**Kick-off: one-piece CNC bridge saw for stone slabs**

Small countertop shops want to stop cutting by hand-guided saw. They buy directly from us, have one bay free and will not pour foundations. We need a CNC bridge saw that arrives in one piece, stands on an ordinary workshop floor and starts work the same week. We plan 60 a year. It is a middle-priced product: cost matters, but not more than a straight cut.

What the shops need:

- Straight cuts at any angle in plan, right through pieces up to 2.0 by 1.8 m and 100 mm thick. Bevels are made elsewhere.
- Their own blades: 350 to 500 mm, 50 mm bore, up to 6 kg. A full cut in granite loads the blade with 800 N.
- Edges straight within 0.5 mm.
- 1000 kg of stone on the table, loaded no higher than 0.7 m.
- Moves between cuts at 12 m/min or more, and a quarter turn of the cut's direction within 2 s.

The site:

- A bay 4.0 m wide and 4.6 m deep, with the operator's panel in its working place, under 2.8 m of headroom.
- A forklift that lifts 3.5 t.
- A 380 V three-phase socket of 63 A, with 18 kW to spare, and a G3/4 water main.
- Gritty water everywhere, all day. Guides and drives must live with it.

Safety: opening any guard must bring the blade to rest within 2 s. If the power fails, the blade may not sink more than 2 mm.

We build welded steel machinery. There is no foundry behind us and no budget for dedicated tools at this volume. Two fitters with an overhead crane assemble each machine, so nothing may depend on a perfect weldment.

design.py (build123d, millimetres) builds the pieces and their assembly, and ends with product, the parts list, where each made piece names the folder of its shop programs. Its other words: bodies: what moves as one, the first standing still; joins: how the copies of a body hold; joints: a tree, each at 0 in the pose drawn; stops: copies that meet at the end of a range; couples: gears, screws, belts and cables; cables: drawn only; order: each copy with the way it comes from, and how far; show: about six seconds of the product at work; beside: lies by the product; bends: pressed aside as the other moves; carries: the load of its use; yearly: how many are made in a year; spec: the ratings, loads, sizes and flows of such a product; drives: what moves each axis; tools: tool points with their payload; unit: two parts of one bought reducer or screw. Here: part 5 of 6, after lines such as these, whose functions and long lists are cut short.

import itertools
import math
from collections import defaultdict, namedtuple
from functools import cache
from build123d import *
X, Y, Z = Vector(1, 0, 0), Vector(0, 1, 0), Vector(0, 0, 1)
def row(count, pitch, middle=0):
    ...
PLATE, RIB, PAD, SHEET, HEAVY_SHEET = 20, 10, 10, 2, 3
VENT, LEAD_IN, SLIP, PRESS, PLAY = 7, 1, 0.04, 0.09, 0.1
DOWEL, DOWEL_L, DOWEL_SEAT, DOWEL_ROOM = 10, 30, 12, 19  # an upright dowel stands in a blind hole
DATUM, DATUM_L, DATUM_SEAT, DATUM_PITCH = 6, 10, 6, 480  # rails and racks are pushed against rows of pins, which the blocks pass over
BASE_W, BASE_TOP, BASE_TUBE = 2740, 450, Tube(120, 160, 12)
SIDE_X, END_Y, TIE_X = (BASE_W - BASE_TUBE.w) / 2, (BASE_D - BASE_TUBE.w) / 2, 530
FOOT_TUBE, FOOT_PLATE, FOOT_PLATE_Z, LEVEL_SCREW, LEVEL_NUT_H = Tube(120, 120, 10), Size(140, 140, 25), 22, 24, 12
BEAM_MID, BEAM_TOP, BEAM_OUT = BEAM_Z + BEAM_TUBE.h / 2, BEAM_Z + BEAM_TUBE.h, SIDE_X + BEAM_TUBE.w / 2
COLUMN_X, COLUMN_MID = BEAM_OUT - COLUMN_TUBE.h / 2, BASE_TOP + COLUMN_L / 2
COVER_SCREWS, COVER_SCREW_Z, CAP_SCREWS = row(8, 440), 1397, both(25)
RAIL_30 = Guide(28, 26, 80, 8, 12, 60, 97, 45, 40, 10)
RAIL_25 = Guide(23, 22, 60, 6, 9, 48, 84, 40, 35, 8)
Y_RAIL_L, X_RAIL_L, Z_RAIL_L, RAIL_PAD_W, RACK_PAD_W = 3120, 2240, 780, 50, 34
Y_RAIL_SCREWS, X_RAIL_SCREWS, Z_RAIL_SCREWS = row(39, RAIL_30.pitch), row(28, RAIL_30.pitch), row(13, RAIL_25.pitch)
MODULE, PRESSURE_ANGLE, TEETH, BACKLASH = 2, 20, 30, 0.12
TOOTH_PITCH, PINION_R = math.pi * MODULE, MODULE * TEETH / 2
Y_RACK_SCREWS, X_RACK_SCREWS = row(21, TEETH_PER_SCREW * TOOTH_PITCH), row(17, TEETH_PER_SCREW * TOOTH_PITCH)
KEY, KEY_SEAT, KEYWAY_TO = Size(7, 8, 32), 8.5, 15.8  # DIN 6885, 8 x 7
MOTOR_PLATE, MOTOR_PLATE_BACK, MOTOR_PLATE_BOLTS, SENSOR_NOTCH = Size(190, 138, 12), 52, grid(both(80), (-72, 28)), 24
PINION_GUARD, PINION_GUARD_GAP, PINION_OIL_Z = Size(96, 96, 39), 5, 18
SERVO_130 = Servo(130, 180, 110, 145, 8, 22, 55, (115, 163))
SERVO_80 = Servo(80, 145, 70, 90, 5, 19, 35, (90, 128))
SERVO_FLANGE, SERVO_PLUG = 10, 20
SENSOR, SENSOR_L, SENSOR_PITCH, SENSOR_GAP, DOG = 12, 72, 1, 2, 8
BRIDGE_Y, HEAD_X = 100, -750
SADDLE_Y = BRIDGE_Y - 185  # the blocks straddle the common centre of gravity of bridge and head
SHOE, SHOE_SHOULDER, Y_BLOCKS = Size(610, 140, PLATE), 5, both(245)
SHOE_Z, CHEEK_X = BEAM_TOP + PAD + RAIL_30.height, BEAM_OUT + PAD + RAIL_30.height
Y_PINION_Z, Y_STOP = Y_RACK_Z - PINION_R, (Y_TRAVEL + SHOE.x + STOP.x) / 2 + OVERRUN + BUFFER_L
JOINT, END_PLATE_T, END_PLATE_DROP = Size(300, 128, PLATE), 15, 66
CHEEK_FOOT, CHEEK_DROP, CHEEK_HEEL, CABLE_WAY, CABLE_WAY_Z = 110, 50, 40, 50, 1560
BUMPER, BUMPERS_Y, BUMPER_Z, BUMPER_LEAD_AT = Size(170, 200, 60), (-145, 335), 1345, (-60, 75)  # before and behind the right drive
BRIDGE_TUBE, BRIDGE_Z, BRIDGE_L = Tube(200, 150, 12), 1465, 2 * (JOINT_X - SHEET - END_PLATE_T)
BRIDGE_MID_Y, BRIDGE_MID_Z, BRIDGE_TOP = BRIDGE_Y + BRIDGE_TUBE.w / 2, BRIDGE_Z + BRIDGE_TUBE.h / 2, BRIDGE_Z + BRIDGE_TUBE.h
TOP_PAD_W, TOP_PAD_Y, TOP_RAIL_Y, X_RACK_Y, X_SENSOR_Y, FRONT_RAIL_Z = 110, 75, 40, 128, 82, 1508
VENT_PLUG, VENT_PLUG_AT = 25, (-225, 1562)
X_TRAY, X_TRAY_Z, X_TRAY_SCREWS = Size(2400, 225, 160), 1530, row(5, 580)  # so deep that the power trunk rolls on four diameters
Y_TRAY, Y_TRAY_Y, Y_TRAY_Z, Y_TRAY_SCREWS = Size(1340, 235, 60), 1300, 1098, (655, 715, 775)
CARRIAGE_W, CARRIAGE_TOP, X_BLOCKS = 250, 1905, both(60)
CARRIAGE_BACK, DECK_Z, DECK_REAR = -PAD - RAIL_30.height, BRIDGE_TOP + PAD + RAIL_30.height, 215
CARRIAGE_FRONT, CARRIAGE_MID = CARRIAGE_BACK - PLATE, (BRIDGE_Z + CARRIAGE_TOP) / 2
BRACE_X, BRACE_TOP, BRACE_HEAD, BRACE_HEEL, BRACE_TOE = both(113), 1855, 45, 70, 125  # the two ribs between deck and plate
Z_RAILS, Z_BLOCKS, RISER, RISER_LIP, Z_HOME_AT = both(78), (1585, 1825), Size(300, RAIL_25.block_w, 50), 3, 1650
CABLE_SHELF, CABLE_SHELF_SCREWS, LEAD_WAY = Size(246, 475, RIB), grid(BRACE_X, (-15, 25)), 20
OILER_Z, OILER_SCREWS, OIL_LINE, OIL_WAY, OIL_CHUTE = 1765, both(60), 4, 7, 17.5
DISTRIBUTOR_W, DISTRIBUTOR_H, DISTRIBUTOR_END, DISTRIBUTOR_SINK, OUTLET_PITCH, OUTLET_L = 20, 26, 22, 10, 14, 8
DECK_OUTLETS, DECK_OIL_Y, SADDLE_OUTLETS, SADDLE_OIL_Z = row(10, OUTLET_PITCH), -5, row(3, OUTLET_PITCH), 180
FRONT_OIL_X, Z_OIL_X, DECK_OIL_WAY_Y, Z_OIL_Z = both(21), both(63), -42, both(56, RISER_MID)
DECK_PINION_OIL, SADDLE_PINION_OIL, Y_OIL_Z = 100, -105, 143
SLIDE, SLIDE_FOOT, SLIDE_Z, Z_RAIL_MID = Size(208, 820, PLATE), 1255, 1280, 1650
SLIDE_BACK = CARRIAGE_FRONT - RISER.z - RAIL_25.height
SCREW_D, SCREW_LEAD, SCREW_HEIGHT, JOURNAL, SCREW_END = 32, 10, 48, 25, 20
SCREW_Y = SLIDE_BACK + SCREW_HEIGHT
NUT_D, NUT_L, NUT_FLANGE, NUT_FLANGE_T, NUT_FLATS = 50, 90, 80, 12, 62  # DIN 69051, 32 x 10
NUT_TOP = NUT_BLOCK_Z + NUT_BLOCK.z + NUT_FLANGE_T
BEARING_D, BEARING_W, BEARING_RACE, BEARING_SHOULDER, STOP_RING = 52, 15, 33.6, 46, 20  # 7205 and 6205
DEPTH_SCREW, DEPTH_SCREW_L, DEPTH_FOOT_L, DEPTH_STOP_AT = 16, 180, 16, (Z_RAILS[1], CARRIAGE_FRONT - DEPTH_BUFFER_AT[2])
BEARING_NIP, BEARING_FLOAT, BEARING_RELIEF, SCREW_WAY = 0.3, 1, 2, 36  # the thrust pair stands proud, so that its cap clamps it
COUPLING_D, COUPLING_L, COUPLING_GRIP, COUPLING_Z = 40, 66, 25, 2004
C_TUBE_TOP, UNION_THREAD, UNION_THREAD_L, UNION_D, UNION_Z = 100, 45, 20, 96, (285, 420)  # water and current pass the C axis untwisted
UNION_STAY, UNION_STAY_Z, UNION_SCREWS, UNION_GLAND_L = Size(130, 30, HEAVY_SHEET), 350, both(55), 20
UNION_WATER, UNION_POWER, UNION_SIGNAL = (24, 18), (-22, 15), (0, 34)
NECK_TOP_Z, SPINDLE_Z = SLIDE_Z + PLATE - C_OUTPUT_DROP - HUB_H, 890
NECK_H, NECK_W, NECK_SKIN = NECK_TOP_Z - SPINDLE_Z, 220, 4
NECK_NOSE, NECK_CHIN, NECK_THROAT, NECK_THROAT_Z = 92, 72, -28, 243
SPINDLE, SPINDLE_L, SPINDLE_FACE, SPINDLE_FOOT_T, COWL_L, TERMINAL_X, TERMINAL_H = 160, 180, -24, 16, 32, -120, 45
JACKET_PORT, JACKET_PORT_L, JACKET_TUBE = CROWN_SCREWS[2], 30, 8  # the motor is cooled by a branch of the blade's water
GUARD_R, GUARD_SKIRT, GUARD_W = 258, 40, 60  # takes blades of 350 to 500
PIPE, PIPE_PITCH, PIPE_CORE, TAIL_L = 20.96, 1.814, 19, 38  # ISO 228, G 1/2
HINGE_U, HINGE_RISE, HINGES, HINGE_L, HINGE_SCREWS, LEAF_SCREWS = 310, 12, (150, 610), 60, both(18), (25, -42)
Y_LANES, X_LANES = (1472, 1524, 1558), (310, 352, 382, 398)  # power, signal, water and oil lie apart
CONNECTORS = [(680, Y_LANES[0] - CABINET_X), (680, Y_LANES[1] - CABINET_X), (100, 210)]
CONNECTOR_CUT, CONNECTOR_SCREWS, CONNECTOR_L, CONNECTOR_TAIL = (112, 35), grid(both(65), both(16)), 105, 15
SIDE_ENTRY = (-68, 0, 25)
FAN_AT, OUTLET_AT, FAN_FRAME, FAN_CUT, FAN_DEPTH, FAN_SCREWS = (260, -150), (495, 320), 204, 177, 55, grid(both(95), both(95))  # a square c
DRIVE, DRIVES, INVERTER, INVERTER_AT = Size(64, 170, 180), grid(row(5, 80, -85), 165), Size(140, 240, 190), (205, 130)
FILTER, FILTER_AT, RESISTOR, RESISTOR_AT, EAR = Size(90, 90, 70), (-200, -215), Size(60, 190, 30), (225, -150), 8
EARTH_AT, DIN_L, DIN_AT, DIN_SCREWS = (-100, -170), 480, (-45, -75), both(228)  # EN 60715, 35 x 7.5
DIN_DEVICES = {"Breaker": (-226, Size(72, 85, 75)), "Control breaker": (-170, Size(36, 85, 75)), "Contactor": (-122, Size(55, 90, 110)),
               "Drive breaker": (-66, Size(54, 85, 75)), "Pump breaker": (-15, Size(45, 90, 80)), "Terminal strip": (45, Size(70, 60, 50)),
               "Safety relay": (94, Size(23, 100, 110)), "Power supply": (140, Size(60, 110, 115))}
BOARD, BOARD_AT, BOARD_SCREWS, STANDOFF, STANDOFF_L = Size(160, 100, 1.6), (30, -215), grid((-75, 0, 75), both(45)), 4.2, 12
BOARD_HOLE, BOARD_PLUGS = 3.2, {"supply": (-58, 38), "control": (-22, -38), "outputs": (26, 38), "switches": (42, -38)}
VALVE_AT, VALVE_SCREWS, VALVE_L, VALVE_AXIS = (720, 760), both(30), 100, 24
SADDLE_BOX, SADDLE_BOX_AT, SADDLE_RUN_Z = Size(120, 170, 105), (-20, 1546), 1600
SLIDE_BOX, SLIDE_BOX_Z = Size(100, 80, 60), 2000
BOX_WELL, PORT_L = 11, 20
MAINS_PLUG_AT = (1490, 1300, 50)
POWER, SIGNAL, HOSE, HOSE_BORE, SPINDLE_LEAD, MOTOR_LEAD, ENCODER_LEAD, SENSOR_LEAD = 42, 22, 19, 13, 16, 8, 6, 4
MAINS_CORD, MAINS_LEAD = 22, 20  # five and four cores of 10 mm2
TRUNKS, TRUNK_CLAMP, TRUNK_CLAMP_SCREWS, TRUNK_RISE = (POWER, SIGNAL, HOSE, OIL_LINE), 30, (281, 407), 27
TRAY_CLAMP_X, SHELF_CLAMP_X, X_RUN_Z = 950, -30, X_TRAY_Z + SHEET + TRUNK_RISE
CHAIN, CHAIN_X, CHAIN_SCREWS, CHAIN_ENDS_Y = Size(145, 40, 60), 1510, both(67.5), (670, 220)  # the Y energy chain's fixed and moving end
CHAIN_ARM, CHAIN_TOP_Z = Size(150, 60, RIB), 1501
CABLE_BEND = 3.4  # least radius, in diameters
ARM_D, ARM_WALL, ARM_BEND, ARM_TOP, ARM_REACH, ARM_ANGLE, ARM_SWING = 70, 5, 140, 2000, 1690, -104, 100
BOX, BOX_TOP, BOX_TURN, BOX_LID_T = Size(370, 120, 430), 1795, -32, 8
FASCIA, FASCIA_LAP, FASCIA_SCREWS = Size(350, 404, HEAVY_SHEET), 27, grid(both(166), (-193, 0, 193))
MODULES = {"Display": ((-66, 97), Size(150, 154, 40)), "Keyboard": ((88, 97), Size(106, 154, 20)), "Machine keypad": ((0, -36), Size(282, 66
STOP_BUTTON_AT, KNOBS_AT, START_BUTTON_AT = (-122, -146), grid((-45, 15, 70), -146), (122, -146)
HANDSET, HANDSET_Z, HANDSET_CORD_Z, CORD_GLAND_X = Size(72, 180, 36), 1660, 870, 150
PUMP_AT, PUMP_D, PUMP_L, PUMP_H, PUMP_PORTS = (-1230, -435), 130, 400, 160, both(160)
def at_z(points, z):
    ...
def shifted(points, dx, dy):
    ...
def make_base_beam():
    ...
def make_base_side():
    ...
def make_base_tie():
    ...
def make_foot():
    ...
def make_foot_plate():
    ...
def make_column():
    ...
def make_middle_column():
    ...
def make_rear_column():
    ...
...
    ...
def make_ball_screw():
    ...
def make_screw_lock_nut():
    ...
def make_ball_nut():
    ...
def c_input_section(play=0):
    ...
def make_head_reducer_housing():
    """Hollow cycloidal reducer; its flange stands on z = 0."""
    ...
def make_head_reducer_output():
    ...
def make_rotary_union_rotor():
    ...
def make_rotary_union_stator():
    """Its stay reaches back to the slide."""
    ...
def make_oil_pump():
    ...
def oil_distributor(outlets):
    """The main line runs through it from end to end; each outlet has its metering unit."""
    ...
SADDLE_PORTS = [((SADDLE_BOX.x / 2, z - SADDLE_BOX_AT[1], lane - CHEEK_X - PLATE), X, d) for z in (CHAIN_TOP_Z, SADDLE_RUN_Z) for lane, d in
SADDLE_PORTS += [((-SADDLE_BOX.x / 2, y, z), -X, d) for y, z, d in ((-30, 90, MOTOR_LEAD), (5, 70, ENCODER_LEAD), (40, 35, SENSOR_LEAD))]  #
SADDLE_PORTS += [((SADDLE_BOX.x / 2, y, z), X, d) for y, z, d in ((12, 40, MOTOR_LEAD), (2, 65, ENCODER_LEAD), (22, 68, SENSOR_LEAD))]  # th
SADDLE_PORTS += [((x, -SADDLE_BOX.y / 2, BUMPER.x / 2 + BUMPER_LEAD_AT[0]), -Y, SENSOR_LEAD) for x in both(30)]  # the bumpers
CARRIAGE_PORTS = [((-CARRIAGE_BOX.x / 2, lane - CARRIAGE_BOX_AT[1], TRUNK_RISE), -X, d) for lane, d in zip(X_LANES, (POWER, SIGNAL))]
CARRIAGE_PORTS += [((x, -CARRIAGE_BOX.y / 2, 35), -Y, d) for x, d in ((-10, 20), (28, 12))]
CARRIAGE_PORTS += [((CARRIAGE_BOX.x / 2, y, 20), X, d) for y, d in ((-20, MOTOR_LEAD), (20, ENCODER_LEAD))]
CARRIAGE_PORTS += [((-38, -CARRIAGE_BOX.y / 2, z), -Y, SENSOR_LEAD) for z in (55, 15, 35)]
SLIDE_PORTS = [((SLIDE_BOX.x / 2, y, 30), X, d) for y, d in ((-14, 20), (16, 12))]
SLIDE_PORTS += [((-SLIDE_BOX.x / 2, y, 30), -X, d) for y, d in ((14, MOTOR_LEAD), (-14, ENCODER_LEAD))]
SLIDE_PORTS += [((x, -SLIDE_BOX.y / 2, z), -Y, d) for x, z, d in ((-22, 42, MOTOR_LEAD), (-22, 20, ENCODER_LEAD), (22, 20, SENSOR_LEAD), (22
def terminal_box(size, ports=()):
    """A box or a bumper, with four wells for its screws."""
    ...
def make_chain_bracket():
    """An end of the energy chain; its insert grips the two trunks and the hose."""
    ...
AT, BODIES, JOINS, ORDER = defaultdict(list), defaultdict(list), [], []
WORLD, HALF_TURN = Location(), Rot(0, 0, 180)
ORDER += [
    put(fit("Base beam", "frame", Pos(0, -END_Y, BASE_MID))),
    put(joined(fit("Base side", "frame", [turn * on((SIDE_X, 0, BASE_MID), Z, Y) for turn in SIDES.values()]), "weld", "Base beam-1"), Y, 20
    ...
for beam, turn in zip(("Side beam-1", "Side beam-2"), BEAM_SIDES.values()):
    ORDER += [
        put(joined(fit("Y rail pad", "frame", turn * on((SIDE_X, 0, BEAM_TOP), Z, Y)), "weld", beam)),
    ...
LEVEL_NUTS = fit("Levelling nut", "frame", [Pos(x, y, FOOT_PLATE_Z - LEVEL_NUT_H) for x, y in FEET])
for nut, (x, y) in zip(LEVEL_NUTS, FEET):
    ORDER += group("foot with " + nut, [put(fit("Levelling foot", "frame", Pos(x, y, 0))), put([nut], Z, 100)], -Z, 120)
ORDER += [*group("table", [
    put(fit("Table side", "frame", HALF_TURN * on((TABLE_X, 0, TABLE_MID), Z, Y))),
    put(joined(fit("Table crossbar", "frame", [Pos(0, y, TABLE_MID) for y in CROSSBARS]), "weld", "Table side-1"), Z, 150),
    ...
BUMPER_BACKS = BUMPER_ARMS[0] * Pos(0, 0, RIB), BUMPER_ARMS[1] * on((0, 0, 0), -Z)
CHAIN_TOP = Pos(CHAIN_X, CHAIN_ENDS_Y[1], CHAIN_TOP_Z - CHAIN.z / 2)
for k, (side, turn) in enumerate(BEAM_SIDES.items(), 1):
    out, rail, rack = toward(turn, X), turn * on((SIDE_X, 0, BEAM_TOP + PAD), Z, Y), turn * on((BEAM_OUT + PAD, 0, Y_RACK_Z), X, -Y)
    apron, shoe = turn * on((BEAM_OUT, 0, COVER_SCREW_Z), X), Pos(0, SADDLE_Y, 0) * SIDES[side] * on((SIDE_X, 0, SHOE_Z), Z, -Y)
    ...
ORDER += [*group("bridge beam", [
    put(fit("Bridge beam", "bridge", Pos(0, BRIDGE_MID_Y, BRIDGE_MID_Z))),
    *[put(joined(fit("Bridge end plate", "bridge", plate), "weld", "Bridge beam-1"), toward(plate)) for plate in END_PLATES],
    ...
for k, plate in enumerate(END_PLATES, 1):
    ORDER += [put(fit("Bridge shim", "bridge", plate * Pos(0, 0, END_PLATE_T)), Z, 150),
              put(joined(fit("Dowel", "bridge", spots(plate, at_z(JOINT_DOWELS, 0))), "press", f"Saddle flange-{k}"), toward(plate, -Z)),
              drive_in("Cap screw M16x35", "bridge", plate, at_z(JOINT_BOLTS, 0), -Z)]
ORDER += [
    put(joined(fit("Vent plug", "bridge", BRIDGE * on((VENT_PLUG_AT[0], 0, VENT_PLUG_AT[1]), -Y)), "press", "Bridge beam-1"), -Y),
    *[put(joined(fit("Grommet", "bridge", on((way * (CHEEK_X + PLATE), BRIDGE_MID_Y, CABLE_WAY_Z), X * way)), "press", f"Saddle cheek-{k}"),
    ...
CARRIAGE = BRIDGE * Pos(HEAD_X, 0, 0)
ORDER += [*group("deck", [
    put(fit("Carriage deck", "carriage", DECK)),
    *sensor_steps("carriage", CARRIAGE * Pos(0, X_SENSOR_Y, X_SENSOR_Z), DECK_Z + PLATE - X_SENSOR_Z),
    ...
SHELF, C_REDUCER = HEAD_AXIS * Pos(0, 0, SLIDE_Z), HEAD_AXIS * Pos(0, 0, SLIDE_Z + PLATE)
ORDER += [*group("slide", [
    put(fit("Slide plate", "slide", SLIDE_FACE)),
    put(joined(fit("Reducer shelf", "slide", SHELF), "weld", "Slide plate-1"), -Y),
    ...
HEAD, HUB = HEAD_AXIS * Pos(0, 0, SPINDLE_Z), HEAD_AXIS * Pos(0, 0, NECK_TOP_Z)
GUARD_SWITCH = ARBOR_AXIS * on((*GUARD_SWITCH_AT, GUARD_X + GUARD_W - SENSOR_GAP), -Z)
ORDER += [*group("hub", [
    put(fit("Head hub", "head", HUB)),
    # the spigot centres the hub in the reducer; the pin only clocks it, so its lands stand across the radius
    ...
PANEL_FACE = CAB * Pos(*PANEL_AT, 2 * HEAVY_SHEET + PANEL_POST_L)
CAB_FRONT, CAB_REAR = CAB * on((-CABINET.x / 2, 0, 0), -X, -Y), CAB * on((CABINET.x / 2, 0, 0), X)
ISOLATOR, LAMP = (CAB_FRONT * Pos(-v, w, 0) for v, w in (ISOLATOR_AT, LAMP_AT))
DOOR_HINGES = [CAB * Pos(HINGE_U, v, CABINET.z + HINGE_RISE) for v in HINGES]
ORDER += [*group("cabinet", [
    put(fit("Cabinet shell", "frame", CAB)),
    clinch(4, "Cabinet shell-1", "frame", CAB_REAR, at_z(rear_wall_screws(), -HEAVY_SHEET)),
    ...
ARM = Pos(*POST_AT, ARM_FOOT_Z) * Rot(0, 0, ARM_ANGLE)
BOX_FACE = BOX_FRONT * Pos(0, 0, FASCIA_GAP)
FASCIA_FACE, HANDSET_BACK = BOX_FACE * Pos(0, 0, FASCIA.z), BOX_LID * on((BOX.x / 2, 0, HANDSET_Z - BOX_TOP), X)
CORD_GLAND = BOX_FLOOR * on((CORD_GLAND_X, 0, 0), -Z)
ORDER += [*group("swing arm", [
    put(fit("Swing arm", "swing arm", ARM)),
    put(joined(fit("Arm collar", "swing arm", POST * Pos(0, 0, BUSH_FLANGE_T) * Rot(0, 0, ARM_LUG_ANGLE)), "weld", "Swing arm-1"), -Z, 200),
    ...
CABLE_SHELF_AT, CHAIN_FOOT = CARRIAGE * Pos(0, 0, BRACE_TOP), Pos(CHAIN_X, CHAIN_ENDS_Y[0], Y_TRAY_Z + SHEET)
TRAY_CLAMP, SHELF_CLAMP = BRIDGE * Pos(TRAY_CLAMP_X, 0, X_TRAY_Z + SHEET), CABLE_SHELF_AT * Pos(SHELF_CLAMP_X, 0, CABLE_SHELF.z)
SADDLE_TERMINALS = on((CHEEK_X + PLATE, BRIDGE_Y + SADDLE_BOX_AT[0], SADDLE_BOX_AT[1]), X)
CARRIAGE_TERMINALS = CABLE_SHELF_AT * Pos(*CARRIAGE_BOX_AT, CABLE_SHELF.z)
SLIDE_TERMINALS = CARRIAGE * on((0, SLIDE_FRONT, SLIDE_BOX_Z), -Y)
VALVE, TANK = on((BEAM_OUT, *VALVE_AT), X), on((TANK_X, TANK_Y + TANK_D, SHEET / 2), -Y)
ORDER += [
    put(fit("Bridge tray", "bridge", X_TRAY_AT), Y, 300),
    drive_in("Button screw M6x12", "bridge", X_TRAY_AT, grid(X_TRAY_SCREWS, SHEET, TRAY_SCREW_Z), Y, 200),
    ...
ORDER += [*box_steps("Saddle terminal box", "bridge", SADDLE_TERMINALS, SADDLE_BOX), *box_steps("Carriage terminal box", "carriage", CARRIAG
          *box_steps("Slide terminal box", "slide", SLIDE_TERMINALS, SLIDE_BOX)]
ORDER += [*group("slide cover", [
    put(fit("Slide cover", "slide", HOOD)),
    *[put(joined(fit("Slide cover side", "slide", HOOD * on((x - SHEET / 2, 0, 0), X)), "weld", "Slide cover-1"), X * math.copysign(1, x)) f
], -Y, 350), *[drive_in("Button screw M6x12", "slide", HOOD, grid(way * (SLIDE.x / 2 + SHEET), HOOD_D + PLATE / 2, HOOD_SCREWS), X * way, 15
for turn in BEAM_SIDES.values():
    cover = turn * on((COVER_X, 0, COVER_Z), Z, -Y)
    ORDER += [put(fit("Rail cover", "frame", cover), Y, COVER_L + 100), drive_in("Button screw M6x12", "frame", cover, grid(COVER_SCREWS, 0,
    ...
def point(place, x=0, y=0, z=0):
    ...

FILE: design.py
def port(place, ports, k):
    at, way, _ = ports[k]
    return point(place, *(Vector(at) + way * PORT_L))


def servo_plug(name, k, servo, plug):
    return point(AT[name][k], 0, servo.square / 2 + SERVO_PLUG, servo.plugs[plug])


def route(start, *moves, at=WORLD):
    """Corners of a run; a move is a point, or the coordinates that change, such as {"z": 1200}."""
    corners = [Vector(start)]
    for move in moves:
        last = corners[-1]
        corners.append(Vector(move.get("x", last.X), move.get("y", last.Y), move.get("z", last.Z)) if isinstance(move, dict) else Vector(move))
    return [point(at, *corner) for corner in corners]


def cable(d, *runs, finish="black rubber"):
    """Each run is a body, the corners on it and, if not the least, their radius; between two runs the cable hangs in a free loop."""
    through = []
    for body, corners, *radius in runs:
        ways = [(b - a).normalized() for a, b in zip(corners, corners[1:])]
        marks = [(corners[0], ways[0])]
        for corner, before, after in zip(corners[1:], ways, ways[1:]):
            back = max([CABLE_BEND * d, *radius]) * math.tan(math.radians(before.get_angle(after)) / 2)
            marks += [(corner - before * back, before), (corner + after * back, after)]
        through += [[body, tuple(p), tuple(way)] for p, way in marks + [(corners[-1], ways[-1])]]
    return {"d": d, "finish": finish, "through": through}


def jumper(d, start, end, height):
    """A lead between the front terminals of two devices on the mounting panel."""
    return cable(d, ("frame", route(start, {"z": height}, {"x": Vector(end).X, "y": Vector(end).Y}, end, at=PANEL_FACE)))


def terminal(name, dx, dy):
    x, size = DIN_DEVICES[name]
    return x + dx, DIN_AT[1] + dy, size.z


def in_cabinet(place, x=0, y=0, z=0):
    return point(PANEL_FACE.inverse() * place, x, y, z)


def through_arm(side):
    return route((ARM_REACH, side, ARM_RISE - ARM_DROP), {"z": ARM_RISE}, {"x": 0}, {"z": 0}, at=ARM)


def oil_line(*runs):
    return cable(OIL_LINE, *runs, finish="#e8e6d4 plastic")


# Runs on the machine
Y_LOOP_Y, X_LOOP_REACH = 1230, HEAD_X - 345  # at every place of the axes, both loops keep a straight length above and below
HOSE_RUN_Z, HOSE_RISER_Y, CHAIN_FOOT_Z = BASE_TOP - BASE_TUBE.h - HOSE, 570, Y_TRAY_Z + SHEET + CHAIN.z / 2
Z_LOOPS = [Vector(HEAD_X + 190 + 22 * k, BRIDGE_Y + 20, 1745) for k in range(3)]  # the low points of the loops beside the slide
Z_LOOP_LANES, SHELF_EDGE = row(2, 33, BRIDGE_Y + 141), CABLE_SHELF.x / 2 + 12
SADDLE_LEAD_Z, HOOD_BEND_Z = 1440, (1850, 1680)
INTO_TRAY = {"x": X_TRAY.x / 2}, {"x": TRAY_CLAMP_X + 2 * TRUNK_CLAMP, "z": X_RUN_Z}, {"x": TRAY_CLAMP_X - PORT_L}  # down from the saddle to the clamp

def x_loop(lane):
    """From the clamp in the bridge's tray to the clamp on the carriage; the lower run lies loose, and the bend rolls along."""
    top = point(SHELF_CLAMP, -TRUNK_CLAMP / 2, lane, TRUNK_RISE)
    return "carriage", route((top.X, top.Y, X_RUN_Z), {"x": X_LOOP_REACH}, {"z": top.Z}, top + X * TRUNK_CLAMP), (top.Z - X_RUN_Z) / 2 - 1


def z_loop(k):
    return "carriage", route(Z_LOOPS[k] + Y, Z_LOOPS[k])


def down_the_head(x, y, *moves):
    """From the rotary union's stem through the hollow reducer; all of it turns with the head."""
    return "head", route((x, y, SLIDE_Z + PLATE + C_TUBE_TOP - UNION_THREAD_L - SPINDLE_Z), *moves, at=HEAD)


def on_head(place, x=0, y=0, z=0):
    return point(HEAD.inverse() * place, x, y, z)


CABLES = [
    cable(MAINS_CORD, ("frame", route(point(CAB_REAR, *CONNECTORS[2], CONNECTOR_L), {"y": 800}, {"z": MAINS_PLUG_AT[2], "y": 1000}, MAINS_PLUG_AT))),
    cable(CHAIN.z, ("frame", route(point(CHAIN_FOOT, 0, CHAIN.y / 2, CHAIN.z / 2), {"y": Y_LOOP_Y})),
          ("bridge", route(point(CHAIN_TOP, 0, CHAIN.y / 2, CHAIN.z / 2), {"y": Y_LOOP_Y})[::-1]), finish="black plastic"),
]
for k, d in enumerate((POWER, SIGNAL)):
    saddle_in, saddle_out = (port(SADDLE_TERMINALS, SADDLE_PORTS, k + n) for n in (0, 2))
    carriage_in, carriage_out = (port(CARRIAGE_TERMINALS, CARRIAGE_PORTS, k + n) for n in (0, 2))
    slide_in = port(SLIDE_TERMINALS, SLIDE_PORTS, k)
    CABLES += [
        cable(d, ("frame", route(point(CAB_REAR, *CONNECTORS[k], CONNECTOR_L), {"y": Y_LOOP_Y})), ("bridge", route(saddle_in, {"y": Y_LOOP_Y})[::-1])),
        cable(d, ("bridge", route(saddle_out, {"y": BRIDGE_Y + X_LANES[k]}, *INTO_TRAY)), x_loop(X_LANES[k]),
              ("carriage", route(carriage_in - X, carriage_in))),
        cable(SLIDE_PORTS[k][2], ("carriage", route(carriage_out, {"y": Z_LOOP_LANES[k]}, {"x": HEAD_X + SHELF_EDGE + 5})), z_loop(k), ("slide", route(slide_in + X * 5, slide_in))),
    ]
for k, d in enumerate((MOTOR_LEAD, ENCODER_LEAD)):
    left, right, x_motor = (servo_plug("Axis servo case", n, SERVO_130, k) for n in range(3))
    z_motor, c_motor = (servo_plug(name, 0, SERVO_80, k) for name in ("Z servo case", "C servo case"))
    saddle, carriage = port(SADDLE_TERMINALS, SADDLE_PORTS, 4 + k), port(CARRIAGE_TERMINALS, CARRIAGE_PORTS, 4 + k)
    CABLES += [
        cable(d, ("bridge", route(port(SADDLE_TERMINALS, SADDLE_PORTS, 7 + k), {"y": BRIDGE_MID_Y - 8 + 12 * k}, {"x": -CHEEK_X - 2 * PLATE}, {"x": left.X, "y": left.Y}, left))),
        cable(d, ("bridge", route(saddle, saddle - Y * 30, {"z": SADDLE_LEAD_Z + 10 * k}, {"x": right.X, "y": right.Y}, right))),
        cable(d, ("carriage", route(carriage, carriage + X * 30, {"z": x_motor.Z + 12 * k}, {"y": x_motor.Y, "z": x_motor.Z}, x_motor))),
        cable(d, ("slide", route(port(SLIDE_TERMINALS, SLIDE_PORTS, 2 + k), {"x": HEAD_X - 130}, z_motor - Z * 45, z_motor))),
        cable(d, ("slide", route(port(SLIDE_TERMINALS, SLIDE_PORTS, 4 + k), {"z": HOOD_BEND_Z[0]}, (c_motor.X - 4 * d, c_motor.Y, HOOD_BEND_Z[1]), {"z": c_motor.Z}, c_motor))),
    ]
Y_LEFT_HOME, Y_RIGHT_HOME, X_HOME, Z_HOME, Z_LIMIT, C_HOME = (point(place, z=SENSOR_L) for place in AT["Proximity switch"])
for k, (start, *moves) in enumerate(((Z_HOME, Z_HOME + Y * 15, {"x": HEAD_X + SHELF_EDGE}), (Z_LIMIT, Z_LIMIT + Y * 20), (X_HOME,))):
    end = port(CARRIAGE_TERMINALS, CARRIAGE_PORTS, 6 + k)
    rise = [] if start is Z_LIMIT else [{"z": end.Z}]
    CABLES += [cable(SENSOR_LEAD, ("carriage", route(start, *moves, *rise, end - Y * 90, end)))]
UNION_TAIL, HEAD_TAIL, VALVE_IN, VALVE_OUT, PUMP_OUTLET = (point(place, z=TAIL_L) for place in AT["Hose tail"])
UNION_GLANDS = [point(C_REDUCER, *at, UNION_Z[1] + UNION_GLAND_L) for at in (UNION_SIGNAL, UNION_POWER)]
PUMP_GLAND = point(AT["Water pump"][0], 0, PUMP_PORTS[0], PUMP_H)
PUMP_ENTRY, VALVE_ENTRY, EARTH_ENTRY = (point(place, *SIDE_ENTRY) for place in AT["Bulkhead connector"])
HOSE_DROP, HOSE_TOP = point(SLIDE_TERMINALS, 46, -SLIDE_BOX.y / 2 - HOSE, 40), point(SHELF_CLAMP, TRUNK_CLAMP, X_LANES[2], TRUNK_RISE)
LASER_END, GUARD_SWITCH_END, NOSE = on_head(AT["Line laser"][0], z=15), on_head(GUARD_SWITCH, z=SENSOR_L), (NECK_NOSE + 10, GUARD_R + 22)
CABLES += [
    cable(SENSOR_LEAD, ("bridge", route(port(SADDLE_TERMINALS, SADDLE_PORTS, 9), {"y": BRIDGE_MID_Y + 8}, {"x": -CHEEK_X - 55}, {"z": SADDLE_LEAD_Z},
                                        {"y": SADDLE_Y, "z": COVER_SCREW_Z}, Y_LEFT_HOME))),
    cable(SENSOR_LEAD, ("bridge", route(port(SADDLE_TERMINALS, SADDLE_PORTS, 6), {"y": SADDLE_Y + 65}, {"z": COVER_SCREW_Z}, {"y": SADDLE_Y}, Y_RIGHT_HOME))),
    *[cable(SENSOR_LEAD, ("bridge", route(port(SADDLE_TERMINALS, SADDLE_PORTS, 10 + k), {"z": BUMPER_Z + BUMPER_LEAD_AT[1]}, {"y": back.position.Y}))) for k, back in enumerate(BUMPER_BACKS)],
    cable(SENSOR_LEAD, ("slide", route(port(SLIDE_TERMINALS, SLIDE_PORTS, 6), {"z": HOOD_BEND_Z[0]}, {"x": C_HOME.X, "z": HOOD_BEND_Z[1] + 60},
                                       {"y": C_HOME.Y, "z": HOOD_BEND_Z[1]}, C_HOME))),
    # to the slip ring, and on from it to laser, guard switch and saw motor
    *[cable(SLIDE_PORTS[7 + k][2], ("slide", route(port(SLIDE_TERMINALS, SLIDE_PORTS, 7 + k), {"z": HOOD_BEND_Z[0]}, gland + Z * 35, gland))) for k, gland in enumerate(UNION_GLANDS)],
    cable(SENSOR_LEAD, down_the_head(5, 15, {"z": NOSE[1]}, {"x": NOSE[0]}, {"y": NECK_W / 2 + 35}, on_head(AT["Line laser"][0], z=40), LASER_END)),
    cable(SENSOR_LEAD, down_the_head(5, -15, {"z": NOSE[1]}, {"x": NOSE[0]}, {"y": GUARD_SWITCH_END.Y}, {"x": GUARD_SWITCH_END.X - 15}, {"z": GUARD_SWITCH_END.Z}, GUARD_SWITCH_END)),
    cable(SPINDLE_LEAD, down_the_head(-11, 0, {"z": NECK_H - PLATE}, (TERMINAL_X, 0, 190), {"z": SPINDLE / 2 + TERMINAL_H})),
    # water: pump, valve, all three loops and the rotary union; from there to the nozzles and the motor's jacket
    cable(HOSE, ("frame", route(PUMP_OUTLET, {"z": HOSE_RUN_Z}, {"x": VALVE_IN.X}, {"y": VALVE_IN.Y}, VALVE_IN))),
    cable(HOSE, ("frame", route(VALVE_OUT, VALVE_OUT + Z * 80, {"x": Y_LANES[2], "y": HOSE_RISER_Y}, {"z": CHAIN_FOOT_Z}, {"y": Y_LOOP_Y})),
          ("bridge", route((Y_LANES[2], Y_LOOP_Y, CHAIN_TOP_Z), {"y": BRIDGE_Y + 20}, {"z": CHAIN_TOP_Z + 7 * HOSE}, {"y": BRIDGE_MID_Y + 40}, {"y": BRIDGE_MID_Y + 160, "z": SADDLE_RUN_Z},
                           {"y": HOSE_TOP.Y}, *INTO_TRAY)), x_loop(X_LANES[2]),
          ("carriage", route(HOSE_TOP, {"x": Z_LOOPS[2].X - 20}, {"y": BRIDGE_MID_Y + 100})), z_loop(2),
          ("slide", route(HOSE_DROP + X * 70, HOSE_DROP, {"z": HOOD_BEND_Z[0]}, UNION_TAIL + Z * 25, UNION_TAIL))),
    cable(HOSE, down_the_head(10, 0, {"z": NECK_H - 15}, (150, 0, 170), HEAD_TAIL - HEAD.position + X * 90, HEAD_TAIL - HEAD.position), finish="#a09cd0 plastic"),
    cable(JACKET_TUBE, down_the_head(-4, 14, {"z": NECK_H - PLATE}, (*JACKET_PORT, GUARD_R), {"z": SPINDLE / 2 + JACKET_PORT_L}), finish="#a09cd0 plastic"),
    cable(ENCODER_LEAD, ("frame", route(VALVE_ENTRY, {"z": VALVE_AT[1]}, {"y": VALVE_AT[0]}, point(VALVE, z=82)))),
    cable(MOTOR_LEAD, ("frame", route(PUMP_ENTRY, {"z": COLUMN_MID + 20}, {"x": BEAM_OUT + 45, "z": COLUMN_MID - 100},
                                      {"z": HOSE_RUN_Z}, {"y": PUMP_GLAND.Y}, {"x": PUMP_GLAND.X}, PUMP_GLAND))),
]

# Oil lines to all twelve guide blocks, the ball nut and the three pinions
OIL_OUT_X, OIL_OUT_Z, OIL_MAIN_Z, OIL_BEND = CARRIAGE_W / 2 + 30, OILER_Z - 48, DECK_Z + PLATE + DISTRIBUTOR_H / 2, 15
OUTLET_Z, BLOCK_PORT = DECK_Z + PLATE + DISTRIBUTOR_H + OUTLET_L, 36  # a block's port lies so far above the foot of its rail
Z_PORT_Y, PINION_OIL = SLIDE_BACK + BLOCK_PORT - 5, RAIL_30.height - MOTOR_PLATE.z - PINION_GUARD.z + PINION_OIL_Z
SADDLE_OIL_X, SADDLE_OIL_END, OIL_OVER_Z = CHEEK_X + PLATE + DISTRIBUTOR_H / 2, SADDLE_OUTLETS[-1] + DISTRIBUTOR_END, 1640
CARRIAGE_OIL = [(DECK_OUTLETS[5], {"z": NUT_TOP - NUT_FLANGE_T / 2}, {"x": 0, "y": CARRIAGE_BACK + OIL_BEND}, {"y": SCREW_Y + NUT_FLATS / 2}),
                (DECK_OUTLETS[4], {"z": OUTLET_Z + 3 * OIL_BEND}, {"x": DECK_PINION_OIL - OIL_BEND, "y": X_SENSOR_Y}, {"x": DECK_PINION_OIL, "y": X_RACK_Y + PINION_R},
                 {"z": BRIDGE_TOP + PAD + PINION_OIL}, {"x": PINION_R + MODULE + 1})]
for k, way in enumerate((-1, 1)):
    front, top, upper, lower = (way * x for x in DECK_OUTLETS[6:])
    CARRIAGE_OIL += [
        (front, {"z": OUTLET_Z + OIL_BEND}, {"y": DECK_OIL_WAY_Y}, {"z": FRONT_RAIL_Z + RAIL_30.block_w / 2 - 1}),
        (top, {"z": OUTLET_Z + OIL_BEND}, {"x": way * -3, "y": TOP_RAIL_Y + way * 4}, {"z": BRIDGE_TOP + PAD + BLOCK_PORT}, {"x": X_BLOCKS[k] - way * RAIL_30.block_l / 2}),
        (upper, {"z": Z_OIL_Z[1]}, {"x": lower, "y": CARRIAGE_BACK + OIL_BEND}, {"y": Z_PORT_Y}, {"z": Z_BLOCKS[1] - RAIL_25.block_l / 2}),
        (lower, {"z": OUTLET_Z + OIL_BEND}, {"y": DECK_OIL_WAY_Y}, {"z": Z_OIL_Z[0]}, {"y": Z_PORT_Y}, {"z": Z_BLOCKS[0] + RAIL_25.block_l / 2})]
    for y, *moves in [(y, {"z": Y_PINION_Z + Y_OIL_Z}, {"x": way * SIDE_X}, {"y": at - math.copysign(RAIL_30.block_l / 2, at)}) for y, at in zip(SADDLE_OUTLETS[::2], Y_BLOCKS)] + [
            (0, {"y": SADDLE_PINION_OIL, "z": Y_PINION_Z}, {"x": way * (BEAM_OUT + PAD + PINION_OIL)}, {"y": -PINION_R - MODULE - 1})]:
        outlet = Vector(way * (CHEEK_X + PLATE + DISTRIBUTOR_H + OUTLET_L), y, Y_PINION_Z + SADDLE_OIL_Z)
        CABLES += [oil_line(("bridge", route(outlet, outlet + X * way * (OIL_BEND if y else 1.5 * OIL_BEND), *moves, at=Pos(0, SADDLE_Y, 0))))]
CABLES += [oil_line(("carriage", route((x, DECK_OIL_Y, OUTLET_Z), *moves, at=CARRIAGE))) for x, *moves in CARRIAGE_OIL]
CABLES += [
    # the main lines: to the deck, along the X loop to the right saddle, and on through the tray to the left one
    oil_line(("carriage", route((OIL_OUT_X, CARRIAGE_BACK, OIL_OUT_Z), {"z": OIL_MAIN_Z}, {"y": DECK_OIL_Y}, {"x": DECK_OUTLETS[-1] + DISTRIBUTOR_END}, at=CARRIAGE))),
    oil_line(("bridge", route((SADDLE_OIL_X, SADDLE_Y + SADDLE_OIL_END, Y_PINION_Z + SADDLE_OIL_Z), {"y": SADDLE_Y + SADDLE_OIL_END + OIL_BEND}, {"z": OIL_OVER_Z},
                              {"y": BRIDGE_Y + X_LANES[3]}, {"x": SIDE_X}, {"z": X_RUN_Z}, {"x": TRAY_CLAMP_X - PORT_L})), x_loop(X_LANES[3]),
             ("carriage", route((0, X_LANES[3], HOSE_TOP.Z), {"x": SHELF_EDGE}, {"z": BRACE_TOP - RIB}, {"y": TOP_RAIL_Y}, {"x": OIL_OUT_X, "z": OIL_MAIN_Z - RIB},
                                {"y": CARRIAGE_FRONT}, {"z": OIL_OUT_Z}, at=CARRIAGE))),
    oil_line(("bridge", route((SADDLE_OIL_X, SADDLE_Y - SADDLE_OIL_END, Y_PINION_Z + SADDLE_OIL_Z), {"y": SADDLE_Y - SADDLE_OIL_END - OIL_BEND}, {"z": OIL_OVER_Z + RIB},
                              {"y": BRIDGE_MID_Y + JOINT.x / 2 + RIB}, {"x": SIDE_X}, {"z": X_TRAY_Z + SHEET + OIL_LINE}, {"x": -SADDLE_OIL_X},
                              {"y": BRIDGE_MID_Y + CABLE_WAY, "z": Y_PINION_Z + SADDLE_OIL_Z}, {"y": SADDLE_Y + SADDLE_OIL_END}))),
]

# Runs in the cabinet, in the coordinates of the mounting panel
POWER_TAIL, SIGNAL_TAIL, MAINS_TAIL = (in_cabinet(CAB_REAR, *at, -CONNECTOR_TAIL) for at in CONNECTORS)
LINE_IN, LINE_OUT = (in_cabinet(ISOLATOR, 18, y, -48) for y in (14, -14))
FAN_PLUG = in_cabinet(AT["Filter fan"][0], 75, 0, -FAN_DEPTH)
BOARD_SOCKET_Z = STANDOFF_L - HEAVY_SHEET + BOARD.z + 8
SUPPLY_PLUG, CONTROL_PLUG, OUTPUT_PLUG, SWITCH_PLUG = at_z(shifted(BOARD_PLUGS.values(), *BOARD_AT), BOARD_SOCKET_Z)
BUS = [(x, y, DRIVE.z) for x, y in DRIVES] + [(*INVERTER_AT, INVERTER.z)]
WIRING_Z = 150
CABLES += [
    cable(MAINS_LEAD, ("frame", route(MAINS_TAIL, MAINS_TAIL - X * 80, {"z": LINE_IN.Z}, {"y": LINE_IN.Y}, LINE_IN, at=PANEL_FACE))),
    cable(MAINS_LEAD, ("frame", route(LINE_OUT, {"x": FILTER_AT[0] - 20}, {"y": FILTER_AT[1] - 22}, {"z": FILTER.z}, at=PANEL_FACE))),
    jumper(MAINS_LEAD, (FILTER_AT[0] + 25, FILTER_AT[1] - 22, FILTER.z), terminal("Breaker", 0, -30), WIRING_Z),
    jumper(MAINS_LEAD, terminal("Breaker", -22, 30), terminal("Contactor", 14, 30), WIRING_Z + 40),
    jumper(MAINS_LEAD, terminal("Contactor", -12, -30), terminal("Terminal strip", -24, -19), WIRING_Z + 30),
    jumper(MAINS_LEAD, terminal("Terminal strip", 22, 19), (INVERTER_AT[0] - 25, INVERTER_AT[1] - 100, INVERTER.z), INVERTER.z + 70),
    jumper(MOTOR_LEAD, (INVERTER_AT[0] + 30, INVERTER_AT[1] - 100, INVERTER.z), (*RESISTOR_AT, RESISTOR.z), INVERTER.z + 30),
    jumper(MOTOR_LEAD, terminal("Terminal strip", -22, 21), terminal("Drive breaker", 0, -30), WIRING_Z - 25),
    jumper(MOTOR_LEAD, terminal("Terminal strip", -5, 21), terminal("Pump breaker", 0, -30), WIRING_Z - 35),
    cable(MOTOR_LEAD, ("frame", route(terminal("Pump breaker", 0, 30), {"z": WIRING_Z + 20}, {"x": POWER_TAIL.X - 60}, {"y": POWER_TAIL.Y - 48}, {"z": POWER_TAIL.Z},
                                      {"x": POWER_TAIL.X}, at=PANEL_FACE))),
    *[cable(MOTOR_LEAD, ("frame", route(terminal("Drive breaker", dx, 30), {"z": WIRING_Z}, {"x": x, "y": y - DRIVE.y / 2 - 40}, {"y": y - DRIVE.y / 2}, at=PANEL_FACE)))
      for dx, (x, y) in zip(row(5, 10), DRIVES)],
    *[jumper(ENCODER_LEAD, Vector(a) + X * 12, Vector(b) - X * 12, INVERTER.z + 22) for a, b in zip(BUS, BUS[1:])],
    *[cable(d, ("frame", route((x, y + DRIVE.y / 2, tail.Z), {"y": tail.Y + rise}, {"x": tail.X}, at=PANEL_FACE)))
      for d, tail in ((MOTOR_LEAD, POWER_TAIL), (ENCODER_LEAD, SIGNAL_TAIL)) for rise, (x, y) in zip(row(5, -12, 20), DRIVES)],
    cable(SPINDLE_LEAD, ("frame", route((INVERTER_AT[0], INVERTER_AT[1] + INVERTER.y / 2, POWER_TAIL.Z), {"y": POWER_TAIL.Y - 30}, {"x": POWER_TAIL.X}, at=PANEL_FACE))),
    jumper(MOTOR_LEAD, terminal("Breaker", 20, 30), terminal("Control breaker", 0, -30), WIRING_Z - 35),
    jumper(ENCODER_LEAD, terminal("Control breaker", 0, 30), terminal("Power supply", 15, 40), WIRING_Z + 75),
    jumper(ENCODER_LEAD, terminal("Power supply", -15, -40), Vector(SUPPLY_PLUG) - X * 5, WIRING_Z),
    jumper(SENSOR_LEAD, terminal("Safety relay", 0, -25), Vector(SUPPLY_PLUG) + X * 5, WIRING_Z + 12),
    jumper(SENSOR_LEAD, terminal("Power supply", -12, 40), terminal("Safety relay", 5, 40), WIRING_Z - 15),
    jumper(SENSOR_LEAD, terminal("Safety relay", 0, -42), terminal("Contactor", 18, -38), WIRING_Z - 15),
    jumper(SENSOR_LEAD, terminal("Safety relay", -7, -33), terminal("Contactor", 18, -20), WIRING_Z - 5),  # its mirror contact, back to the relay
    *[jumper(SENSOR_LEAD, terminal("Safety relay", -5, dy), Vector(drive) - Y * 60, INVERTER.z + 30) for dy, drive in ((40, BUS[4]), (33, BUS[5]))],
    *[jumper(SENSOR_LEAD, Vector(a) + Vector(12, -70), Vector(b) + Vector(-12, -70), DRIVE.z + 20) for a, b in zip(BUS, BUS[1:5])],  # safe torque off, from drive to drive
    cable(ENCODER_LEAD, ("frame", route(terminal("Safety relay", 7, -25), {"z": SIGNAL_TAIL.Z + 12}, {"x": SIGNAL_TAIL.X - 22}, {"y": SIGNAL_TAIL.Y - 15},
                                        {"x": SIGNAL_TAIL.X}, at=PANEL_FACE))),  # guard switch and bumpers
    jumper(SENSOR_LEAD, terminal("Safety relay", 5, 25), in_cabinet(DOOR_HINGES[1], LEAF_SCREWS[0], 0, -HINGE_RISE - 8), 2 * WIRING_Z + 20),
    *[cable(d, ("frame", route(plug, {"z": SIGNAL_TAIL.Z}, {"x": SIGNAL_TAIL.X - 5 * d}, {"y": SIGNAL_TAIL.Y - drop}, {"x": SIGNAL_TAIL.X}, at=PANEL_FACE)))
      for d, plug, drop in ((MOTOR_LEAD, OUTPUT_PLUG, 25), (ENCODER_LEAD, SWITCH_PLUG, 40))],
    cable(SENSOR_LEAD, ("frame", route(terminal("Power supply", 18, -40), {"z": FAN_PLUG.Z}, {"x": FAN_PLUG.X}, FAN_PLUG, at=PANEL_FACE))),
    cable(SENSOR_LEAD, ("frame", route(terminal("Power supply", 0, -40), {"z": 260}, in_cabinet(LAMP, z=-90), in_cabinet(LAMP, z=-45), at=PANEL_FACE))),
]

# Earth leads: cabinet, mounting panel, door, frame and tank each have their own lug
FLOOR_LUG, PANEL_LUG, DOOR_LUG, COLUMN_LUG, TANK_LUG = (point(place, 0, 18, SHEET + 12) for place in AT["Earth lug"])
EARTH_BAR = [point(PANEL_FACE, *terminal("Terminal strip", dx, -21)) for dx in row(3, 12, 14)]
EARTH_IN, DOOR_LOOP_Z = point(PANEL_FACE, *MAINS_TAIL) + Z * 35, BASE_TOP + 300
CABLES += [cable(ENCODER_LEAD, *runs, finish="#7ab030 plastic") for runs in (
    [("frame", route(EARTH_BAR[0], EARTH_BAR[0] + X * 45, {"y": PANEL_LUG.Y, "z": PANEL_LUG.Z}, PANEL_LUG))],
    [("frame", route(EARTH_BAR[1], {"x": FLOOR_LUG.X}, {"y": FLOOR_LUG.Y}, FLOOR_LUG))],
    [("frame", route(EARTH_BAR[2], {"x": EARTH_IN.X}, {"z": EARTH_IN.Z}, EARTH_IN))],
    [("frame", route(FLOOR_LUG, {"z": DOOR_LOOP_Z}, {"y": DOOR_LUG.Y + 10}, {"z": DOOR_LOOP_Z - 40})), ("door", route(DOOR_LUG - X * 20, DOOR_LUG))],
    [("frame", route(EARTH_ENTRY, EARTH_ENTRY - Z * 22, {"y": COLUMN_LUG.Y}, {"z": COLUMN_LUG.Z}, COLUMN_LUG))],
    [("frame", route(COLUMN_LUG, COLUMN_LUG + X * 22, {"z": HOSE_RUN_Z - HOSE}, {"y": TANK_LUG.Y + 70}, {"x": TANK_LUG.X}, {"z": TANK_LUG.Z}, TANK_LUG))])]

# Through the swing arm: the drive bus, the controller's supply and signals, and the two channels of the stop button
CONTROLLER_BACK = FASCIA.z - MODULES["Display"][1].z
for d, side, start, end in ((ENCODER_LEAD, 12, (-30, 50, CONTROLLER_BACK), Vector(BUS[0]) - Y * 50),
                            (ENCODER_LEAD, -5, (-90, 50, CONTROLLER_BACK), Vector(terminal("Power supply", 0, 40))),
                            (MOTOR_LEAD, 3, (-50, 50, CONTROLLER_BACK), Vector(CONTROL_PLUG)),
                            (ENCODER_LEAD, -12, (*STOP_BUTTON_AT, -42), Vector(terminal("Safety relay", -5, 25)))):
    foot, behind = in_cabinet(ARM, 0, side), Vector(start) - Z * 30
    CABLES += [cable(d, ("swing arm", route(start, behind, {"y": 100}, at=BOX_FACE)), ("swing arm", through_arm(side), ARM_BEND),
                     ("frame", route(foot - Y * 60, {"y": foot.Y - 100}, {"x": end.X, "y": end.Y}, end, at=PANEL_FACE)))]
BEHIND_FASCIA = [(*MODULES[name][0], FASCIA.z - MODULES[name][1].z) for name in ("Display", "Keyboard", "Machine keypad")] + at_z([*KNOBS_AT, START_BUTTON_AT], -42)
CABLES += [cable(SENSOR_LEAD, ("swing arm", route(Vector(a) + X * 5, {"z": -95}, (b[0] - 5, b[1], -95), {"z": b[2]}, at=BOX_FACE))) for a, b in zip(BEHIND_FASCIA, BEHIND_FASCIA[1:])]
CABLES += [cable(SENSOR_LEAD, ("swing arm", route((*START_BUTTON_AT, -42), {"z": -105}, {"x": STOP_BUTTON_AT[0] + 8}, {"z": -42}, at=BOX_FACE)))]
CORD_OUT, CORD_IN = point(HANDSET_BACK, 0, 12 - HANDSET.y / 2, HANDSET.z / 2), point(CORD_GLAND)
CABLES += [cable(MOTOR_LEAD, ("swing arm", route(CORD_OUT, {"z": CORD_IN.Z}, {"x": CORD_OUT.X + 30, "z": HANDSET_CORD_Z}, {"x": CORD_IN.X - 20, "y": CORD_IN.Y}, CORD_IN - Z * 60,
                                                 point(BOX_FACE, CORD_GLAND_X, -36, -BOX.y / 2), point(BOX_FACE, 80, -36, -BOX.y / 2), point(BOX_FACE, 80, -36, BEHIND_FASCIA[2][2]))))]


def copies(name, piece):
    return [place * piece for place in AT[name]]


if __name__ == "__main__":
    assembly = Compound(children=[
        *copies("Base beam", make_base_beam()),  # Base beam
        *copies("Base side", make_base_side()),  # Base side
        *copies("Base tie", make_base_tie()),  # Base tie
        *copies("Foot", make_foot()),  # Foot
        *copies("Foot plate", make_foot_plate()),  # Foot plate
        *copies("Column", make_column()),  # Column
        *copies("Middle column", make_middle_column()),  # Middle column
        *copies("Rear column", make_rear_column()),  # Rear column
        *copies("Side beam", make_side_beam()),  # Side beam
        *copies("Tray hanger", make_tray_hanger()),  # Tray hanger
        *copies("Y rail pad", make_y_rail_pad()),  # Y rail pad
        *copies("Y rack pad", make_y_rack_pad()),  # Y rack pad
        *copies("Cover ledge", make_cover_ledge()),  # Cover ledge
        *copies("Beam cap", make_beam_cap()),  # Beam cap
        *copies("Levelling nut", thin_nut(LEVEL_SCREW, 36, LEVEL_NUT_H)),  # Levelling nut
        *copies("Levelling foot", make_levelling_foot()),  # Levelling foot
        *copies("Table side", make_table_side()),  # Table side
        *copies("Table crossbar", make_table_crossbar()),  # Table crossbar
        *copies("Table end", make_table_end()),  # Table end
        *copies("Table lug", make_table_lug()),  # Table lug
        *copies("Hexagon bolt M12x25", hex_bolt(12, 25)),  # Hexagon bolt M12x25
        *copies("Slat", make_slat()),  # Slat
        *copies("Slat screw", button_screw(8, 25)),  # Slat screw

        *copies("Datum pin", dowel_pin(DATUM, DATUM_L)),  # Datum pin
        *copies("Y rail", guide_rail(RAIL_30, Y_RAIL_L, Y_RAIL_SCREWS)),  # Y rail
        *copies("Cap screw M8x30", cap_screw(8, 30)),  # Cap screw M8x30
        *copies("Guide block 30", guide_block(RAIL_30)),  # Guide block 30
        *copies("Y rack", gear_rack(Y_RACK_SCREWS)),  # Y rack
        *copies("Cap screw M6x25", cap_screw(6, 25)),  # Cap screw M6x25
        *copies("Rail apron", make_rail_apron()),  # Rail apron
        *copies("Button screw M6x12", button_screw(6, 12)),  # Button screw M6x12
        *copies("Switch dog", cap_screw(DOG, 10)),  # Switch dog
        *copies("Stop block", make_stop_block()),  # Stop block
        *copies("Cap screw M8x80", cap_screw(8, 80)),  # Cap screw M8x80
        *copies("Buffer", make_buffer()),  # Buffer
        *copies("Saddle cheek", make_saddle_cheek()),  # Saddle cheek
        *copies("Saddle box", make_saddle_box()),  # Saddle box
        *copies("Saddle flange", make_saddle_flange()),  # Saddle flange
        *copies("Saddle shoe", make_saddle_shoe()),  # Saddle shoe
        *copies("Bumper arm", make_bumper_arm()),  # Bumper arm
        *copies("Trip bumper", terminal_box(BUMPER)),  # Trip bumper
        *copies("Chain arm", make_chain_arm()),  # Chain arm
        *copies("Chain bracket", make_chain_bracket()),  # Chain bracket
        *copies("Saddle oil distributor", oil_distributor(SADDLE_OUTLETS)),  # Saddle oil distributor
        *copies("Proximity switch", make_proximity_switch()),  # Proximity switch
        *copies("Switch nut", thin_nut(SENSOR, 17, 4)),  # Switch nut
        *copies("Reducer housing", make_reducer_housing()),  # Reducer housing
        *copies("Reducer output", make_reducer_output()),  # Reducer output
        *copies("Reducer input", input_shaft(reducer_input_section(), SERVO_130)),  # Reducer input
        *copies("Pinion key", parallel_key(KEY)),  # Pinion key
        *copies("Pinion", make_pinion()),  # Pinion
        *copies("Set screw M6x8", set_screw(6, 8)),  # Set screw M6x8
        *copies("Motor plate", make_motor_plate()),  # Motor plate
        *copies("Pinion guard", make_pinion_guard()),  # Pinion guard
        *copies("Button screw M10x25", button_screw(10, 25)),  # Button screw M10x25
        *copies("Axis servo case", servo_case(SERVO_130)),  # Axis servo case
        *copies("Axis servo rotor", servo_rotor(SERVO_130)),  # Axis servo rotor
        *copies("Cap screw M8x25", cap_screw(8, 25)),  # Cap screw M8x25
        *copies("Flange bolt", make_flange_bolt()),  # Flange bolt
        *copies("Cap screw M8x20", cap_screw(8, 20)),  # Cap screw M8x20
        *copies("Vent plug", rubber_plug(VENT_PLUG, BRIDGE_TUBE.wall)),  # Vent plug
        *copies("Bridge beam", make_bridge_beam()),  # Bridge beam
        *copies("Bridge end plate", make_bridge_end_plate()),  # Bridge end plate
        *copies("Bridge top pad", make_bridge_top_pad()),  # Bridge top pad
        *copies("Bridge front pad", make_bridge_front_pad()),  # Bridge front pad
        *copies("Tray gusset", make_tray_gusset()),  # Tray gusset
        *copies("X rail", guide_rail(RAIL_30, X_RAIL_L, X_RAIL_SCREWS)),  # X rail
        *copies("Bridge shim", make_bridge_shim()),  # Bridge shim
        *copies("Dowel", dowel_pin(DOWEL, DOWEL_L)),  # Dowel
        *copies("Cap screw M16x35", cap_screw(16, 35)),  # Cap screw M16x35
        *copies("Grommet", rubber_plug(CABLE_WAY, PLATE, 36)),  # Grommet
        *copies("X rack", gear_rack(X_RACK_SCREWS)),  # X rack
        *copies("Carriage deck", make_carriage_deck()),  # Carriage deck
        *copies("Carriage plate", make_carriage_plate()),  # Carriage plate
        *copies("Carriage rib", make_carriage_rib()),  # Carriage rib
        *copies("Deck oil distributor", oil_distributor(DECK_OUTLETS)),  # Deck oil distributor
        *copies("Riser", make_riser()),  # Riser
        *copies("Guide block 25", guide_block(RAIL_25)),  # Guide block 25
        *copies("Cap screw M6x70", cap_screw(6, 70)),  # Cap screw M6x70
        *copies("Nut housing", make_nut_housing()),  # Nut housing
        *copies("Ball nut", make_ball_nut()),  # Ball nut
        *copies("Ball screw", make_ball_screw()),  # Ball screw
        *copies("Stop ring", ring(SCREW_WAY, 50, STOP_RING)),  # Stop ring
        *copies("Bearing block", make_bearing_block()),  # Bearing block
        *copies("Thrust bearing outer ring", ring(BEARING_RACE + PLAY, BEARING_D, BEARING_W)),  # Thrust bearing outer ring
        *copies("Thrust bearing inner ring", ring(JOURNAL, BEARING_RACE, BEARING_W)),  # Thrust bearing inner ring
        *copies("Bearing cap", make_bearing_cap()),  # Bearing cap
        *copies("Cap screw M6x20", cap_screw(6, 20)),  # Cap screw M6x20
        *copies("Screw lock nut", make_screw_lock_nut()),  # Screw lock nut
        *copies("Tail bearing outer ring", ring(BEARING_RACE + PLAY, BEARING_D, BEARING_W)),  # Tail bearing outer ring
        *copies("Tail bearing inner ring", ring(JOURNAL, BEARING_RACE, BEARING_W)),  # Tail bearing inner ring
        *copies("Bearing spacer", make_bearing_spacer()),  # Bearing spacer
        *copies("Coupling", ring(SCREW_END, COUPLING_D, COUPLING_L)),  # Coupling
        *copies("Cap screw M10x25", cap_screw(10, 25)),  # Cap screw M10x25
        *copies("Oil pump", make_oil_pump()),  # Oil pump
        *copies("Cap screw M10x30", cap_screw(10, 30)),  # Cap screw M10x30
        *copies("Slide plate", make_slide_plate()),  # Slide plate
        *copies("Reducer shelf", make_reducer_shelf()),  # Reducer shelf
        *copies("Slide gusset", make_slide_gusset()),  # Slide gusset
        *copies("Z rail", guide_rail(RAIL_25, Z_RAIL_L, Z_RAIL_SCREWS)),  # Z rail
        *copies("Cap screw M8x35", cap_screw(8, 35)),  # Cap screw M8x35
        *copies("Gearbox plate", make_gearbox_plate()),  # Gearbox plate
        *copies("Depth buffer", make_depth_buffer()),  # Depth buffer
        *copies("Depth screw", make_depth_screw()),  # Depth screw
        *copies("Depth nut", thin_nut(DEPTH_SCREW, 24, 8)),  # Depth nut
        *copies("Splash pan", make_splash_pan()),  # Splash pan
        *copies("Worm gearbox housing", make_worm_housing()),  # Worm gearbox housing
        *copies("Worm", input_shaft(worm_section(), SERVO_80)),  # Worm
        *copies("Worm wheel", make_worm_wheel()),  # Worm wheel
        *copies("Z servo case", servo_case(SERVO_80)),  # Z servo case
        *copies("Z servo rotor", servo_rotor(SERVO_80)),  # Z servo rotor
        *copies("Cap screw M5x20", cap_screw(5, 20)),  # Cap screw M5x20
        *copies("Head reducer housing", make_head_reducer_housing()),  # Head reducer housing
        *copies("Head reducer output", make_head_reducer_output()),  # Head reducer output
        *copies("Head reducer input", input_shaft(c_input_section(), SERVO_80)),  # Head reducer input
        *copies("C servo case", servo_case(SERVO_80)),  # C servo case
        *copies("C servo rotor", servo_rotor(SERVO_80)),  # C servo rotor
        *copies("Rotary union stator", make_rotary_union_stator()),  # Rotary union stator
        *copies("Rotary union rotor", make_rotary_union_rotor()),  # Rotary union rotor
        *copies("Head hub", make_head_hub()),  # Head hub
        *copies("Diamond pin", make_diamond_pin()),  # Diamond pin
        *copies("Cap screw M10x60", cap_screw(10, 60)),  # Cap screw M10x60
        *copies("Gooseneck cheek", make_gooseneck_cheek()),  # Gooseneck cheek
        *copies("Gooseneck crown", make_gooseneck_crown()),  # Gooseneck crown
        *copies("Gooseneck seat", make_gooseneck_seat()),  # Gooseneck seat
        *copies("Gooseneck back", make_gooseneck_back()),  # Gooseneck back
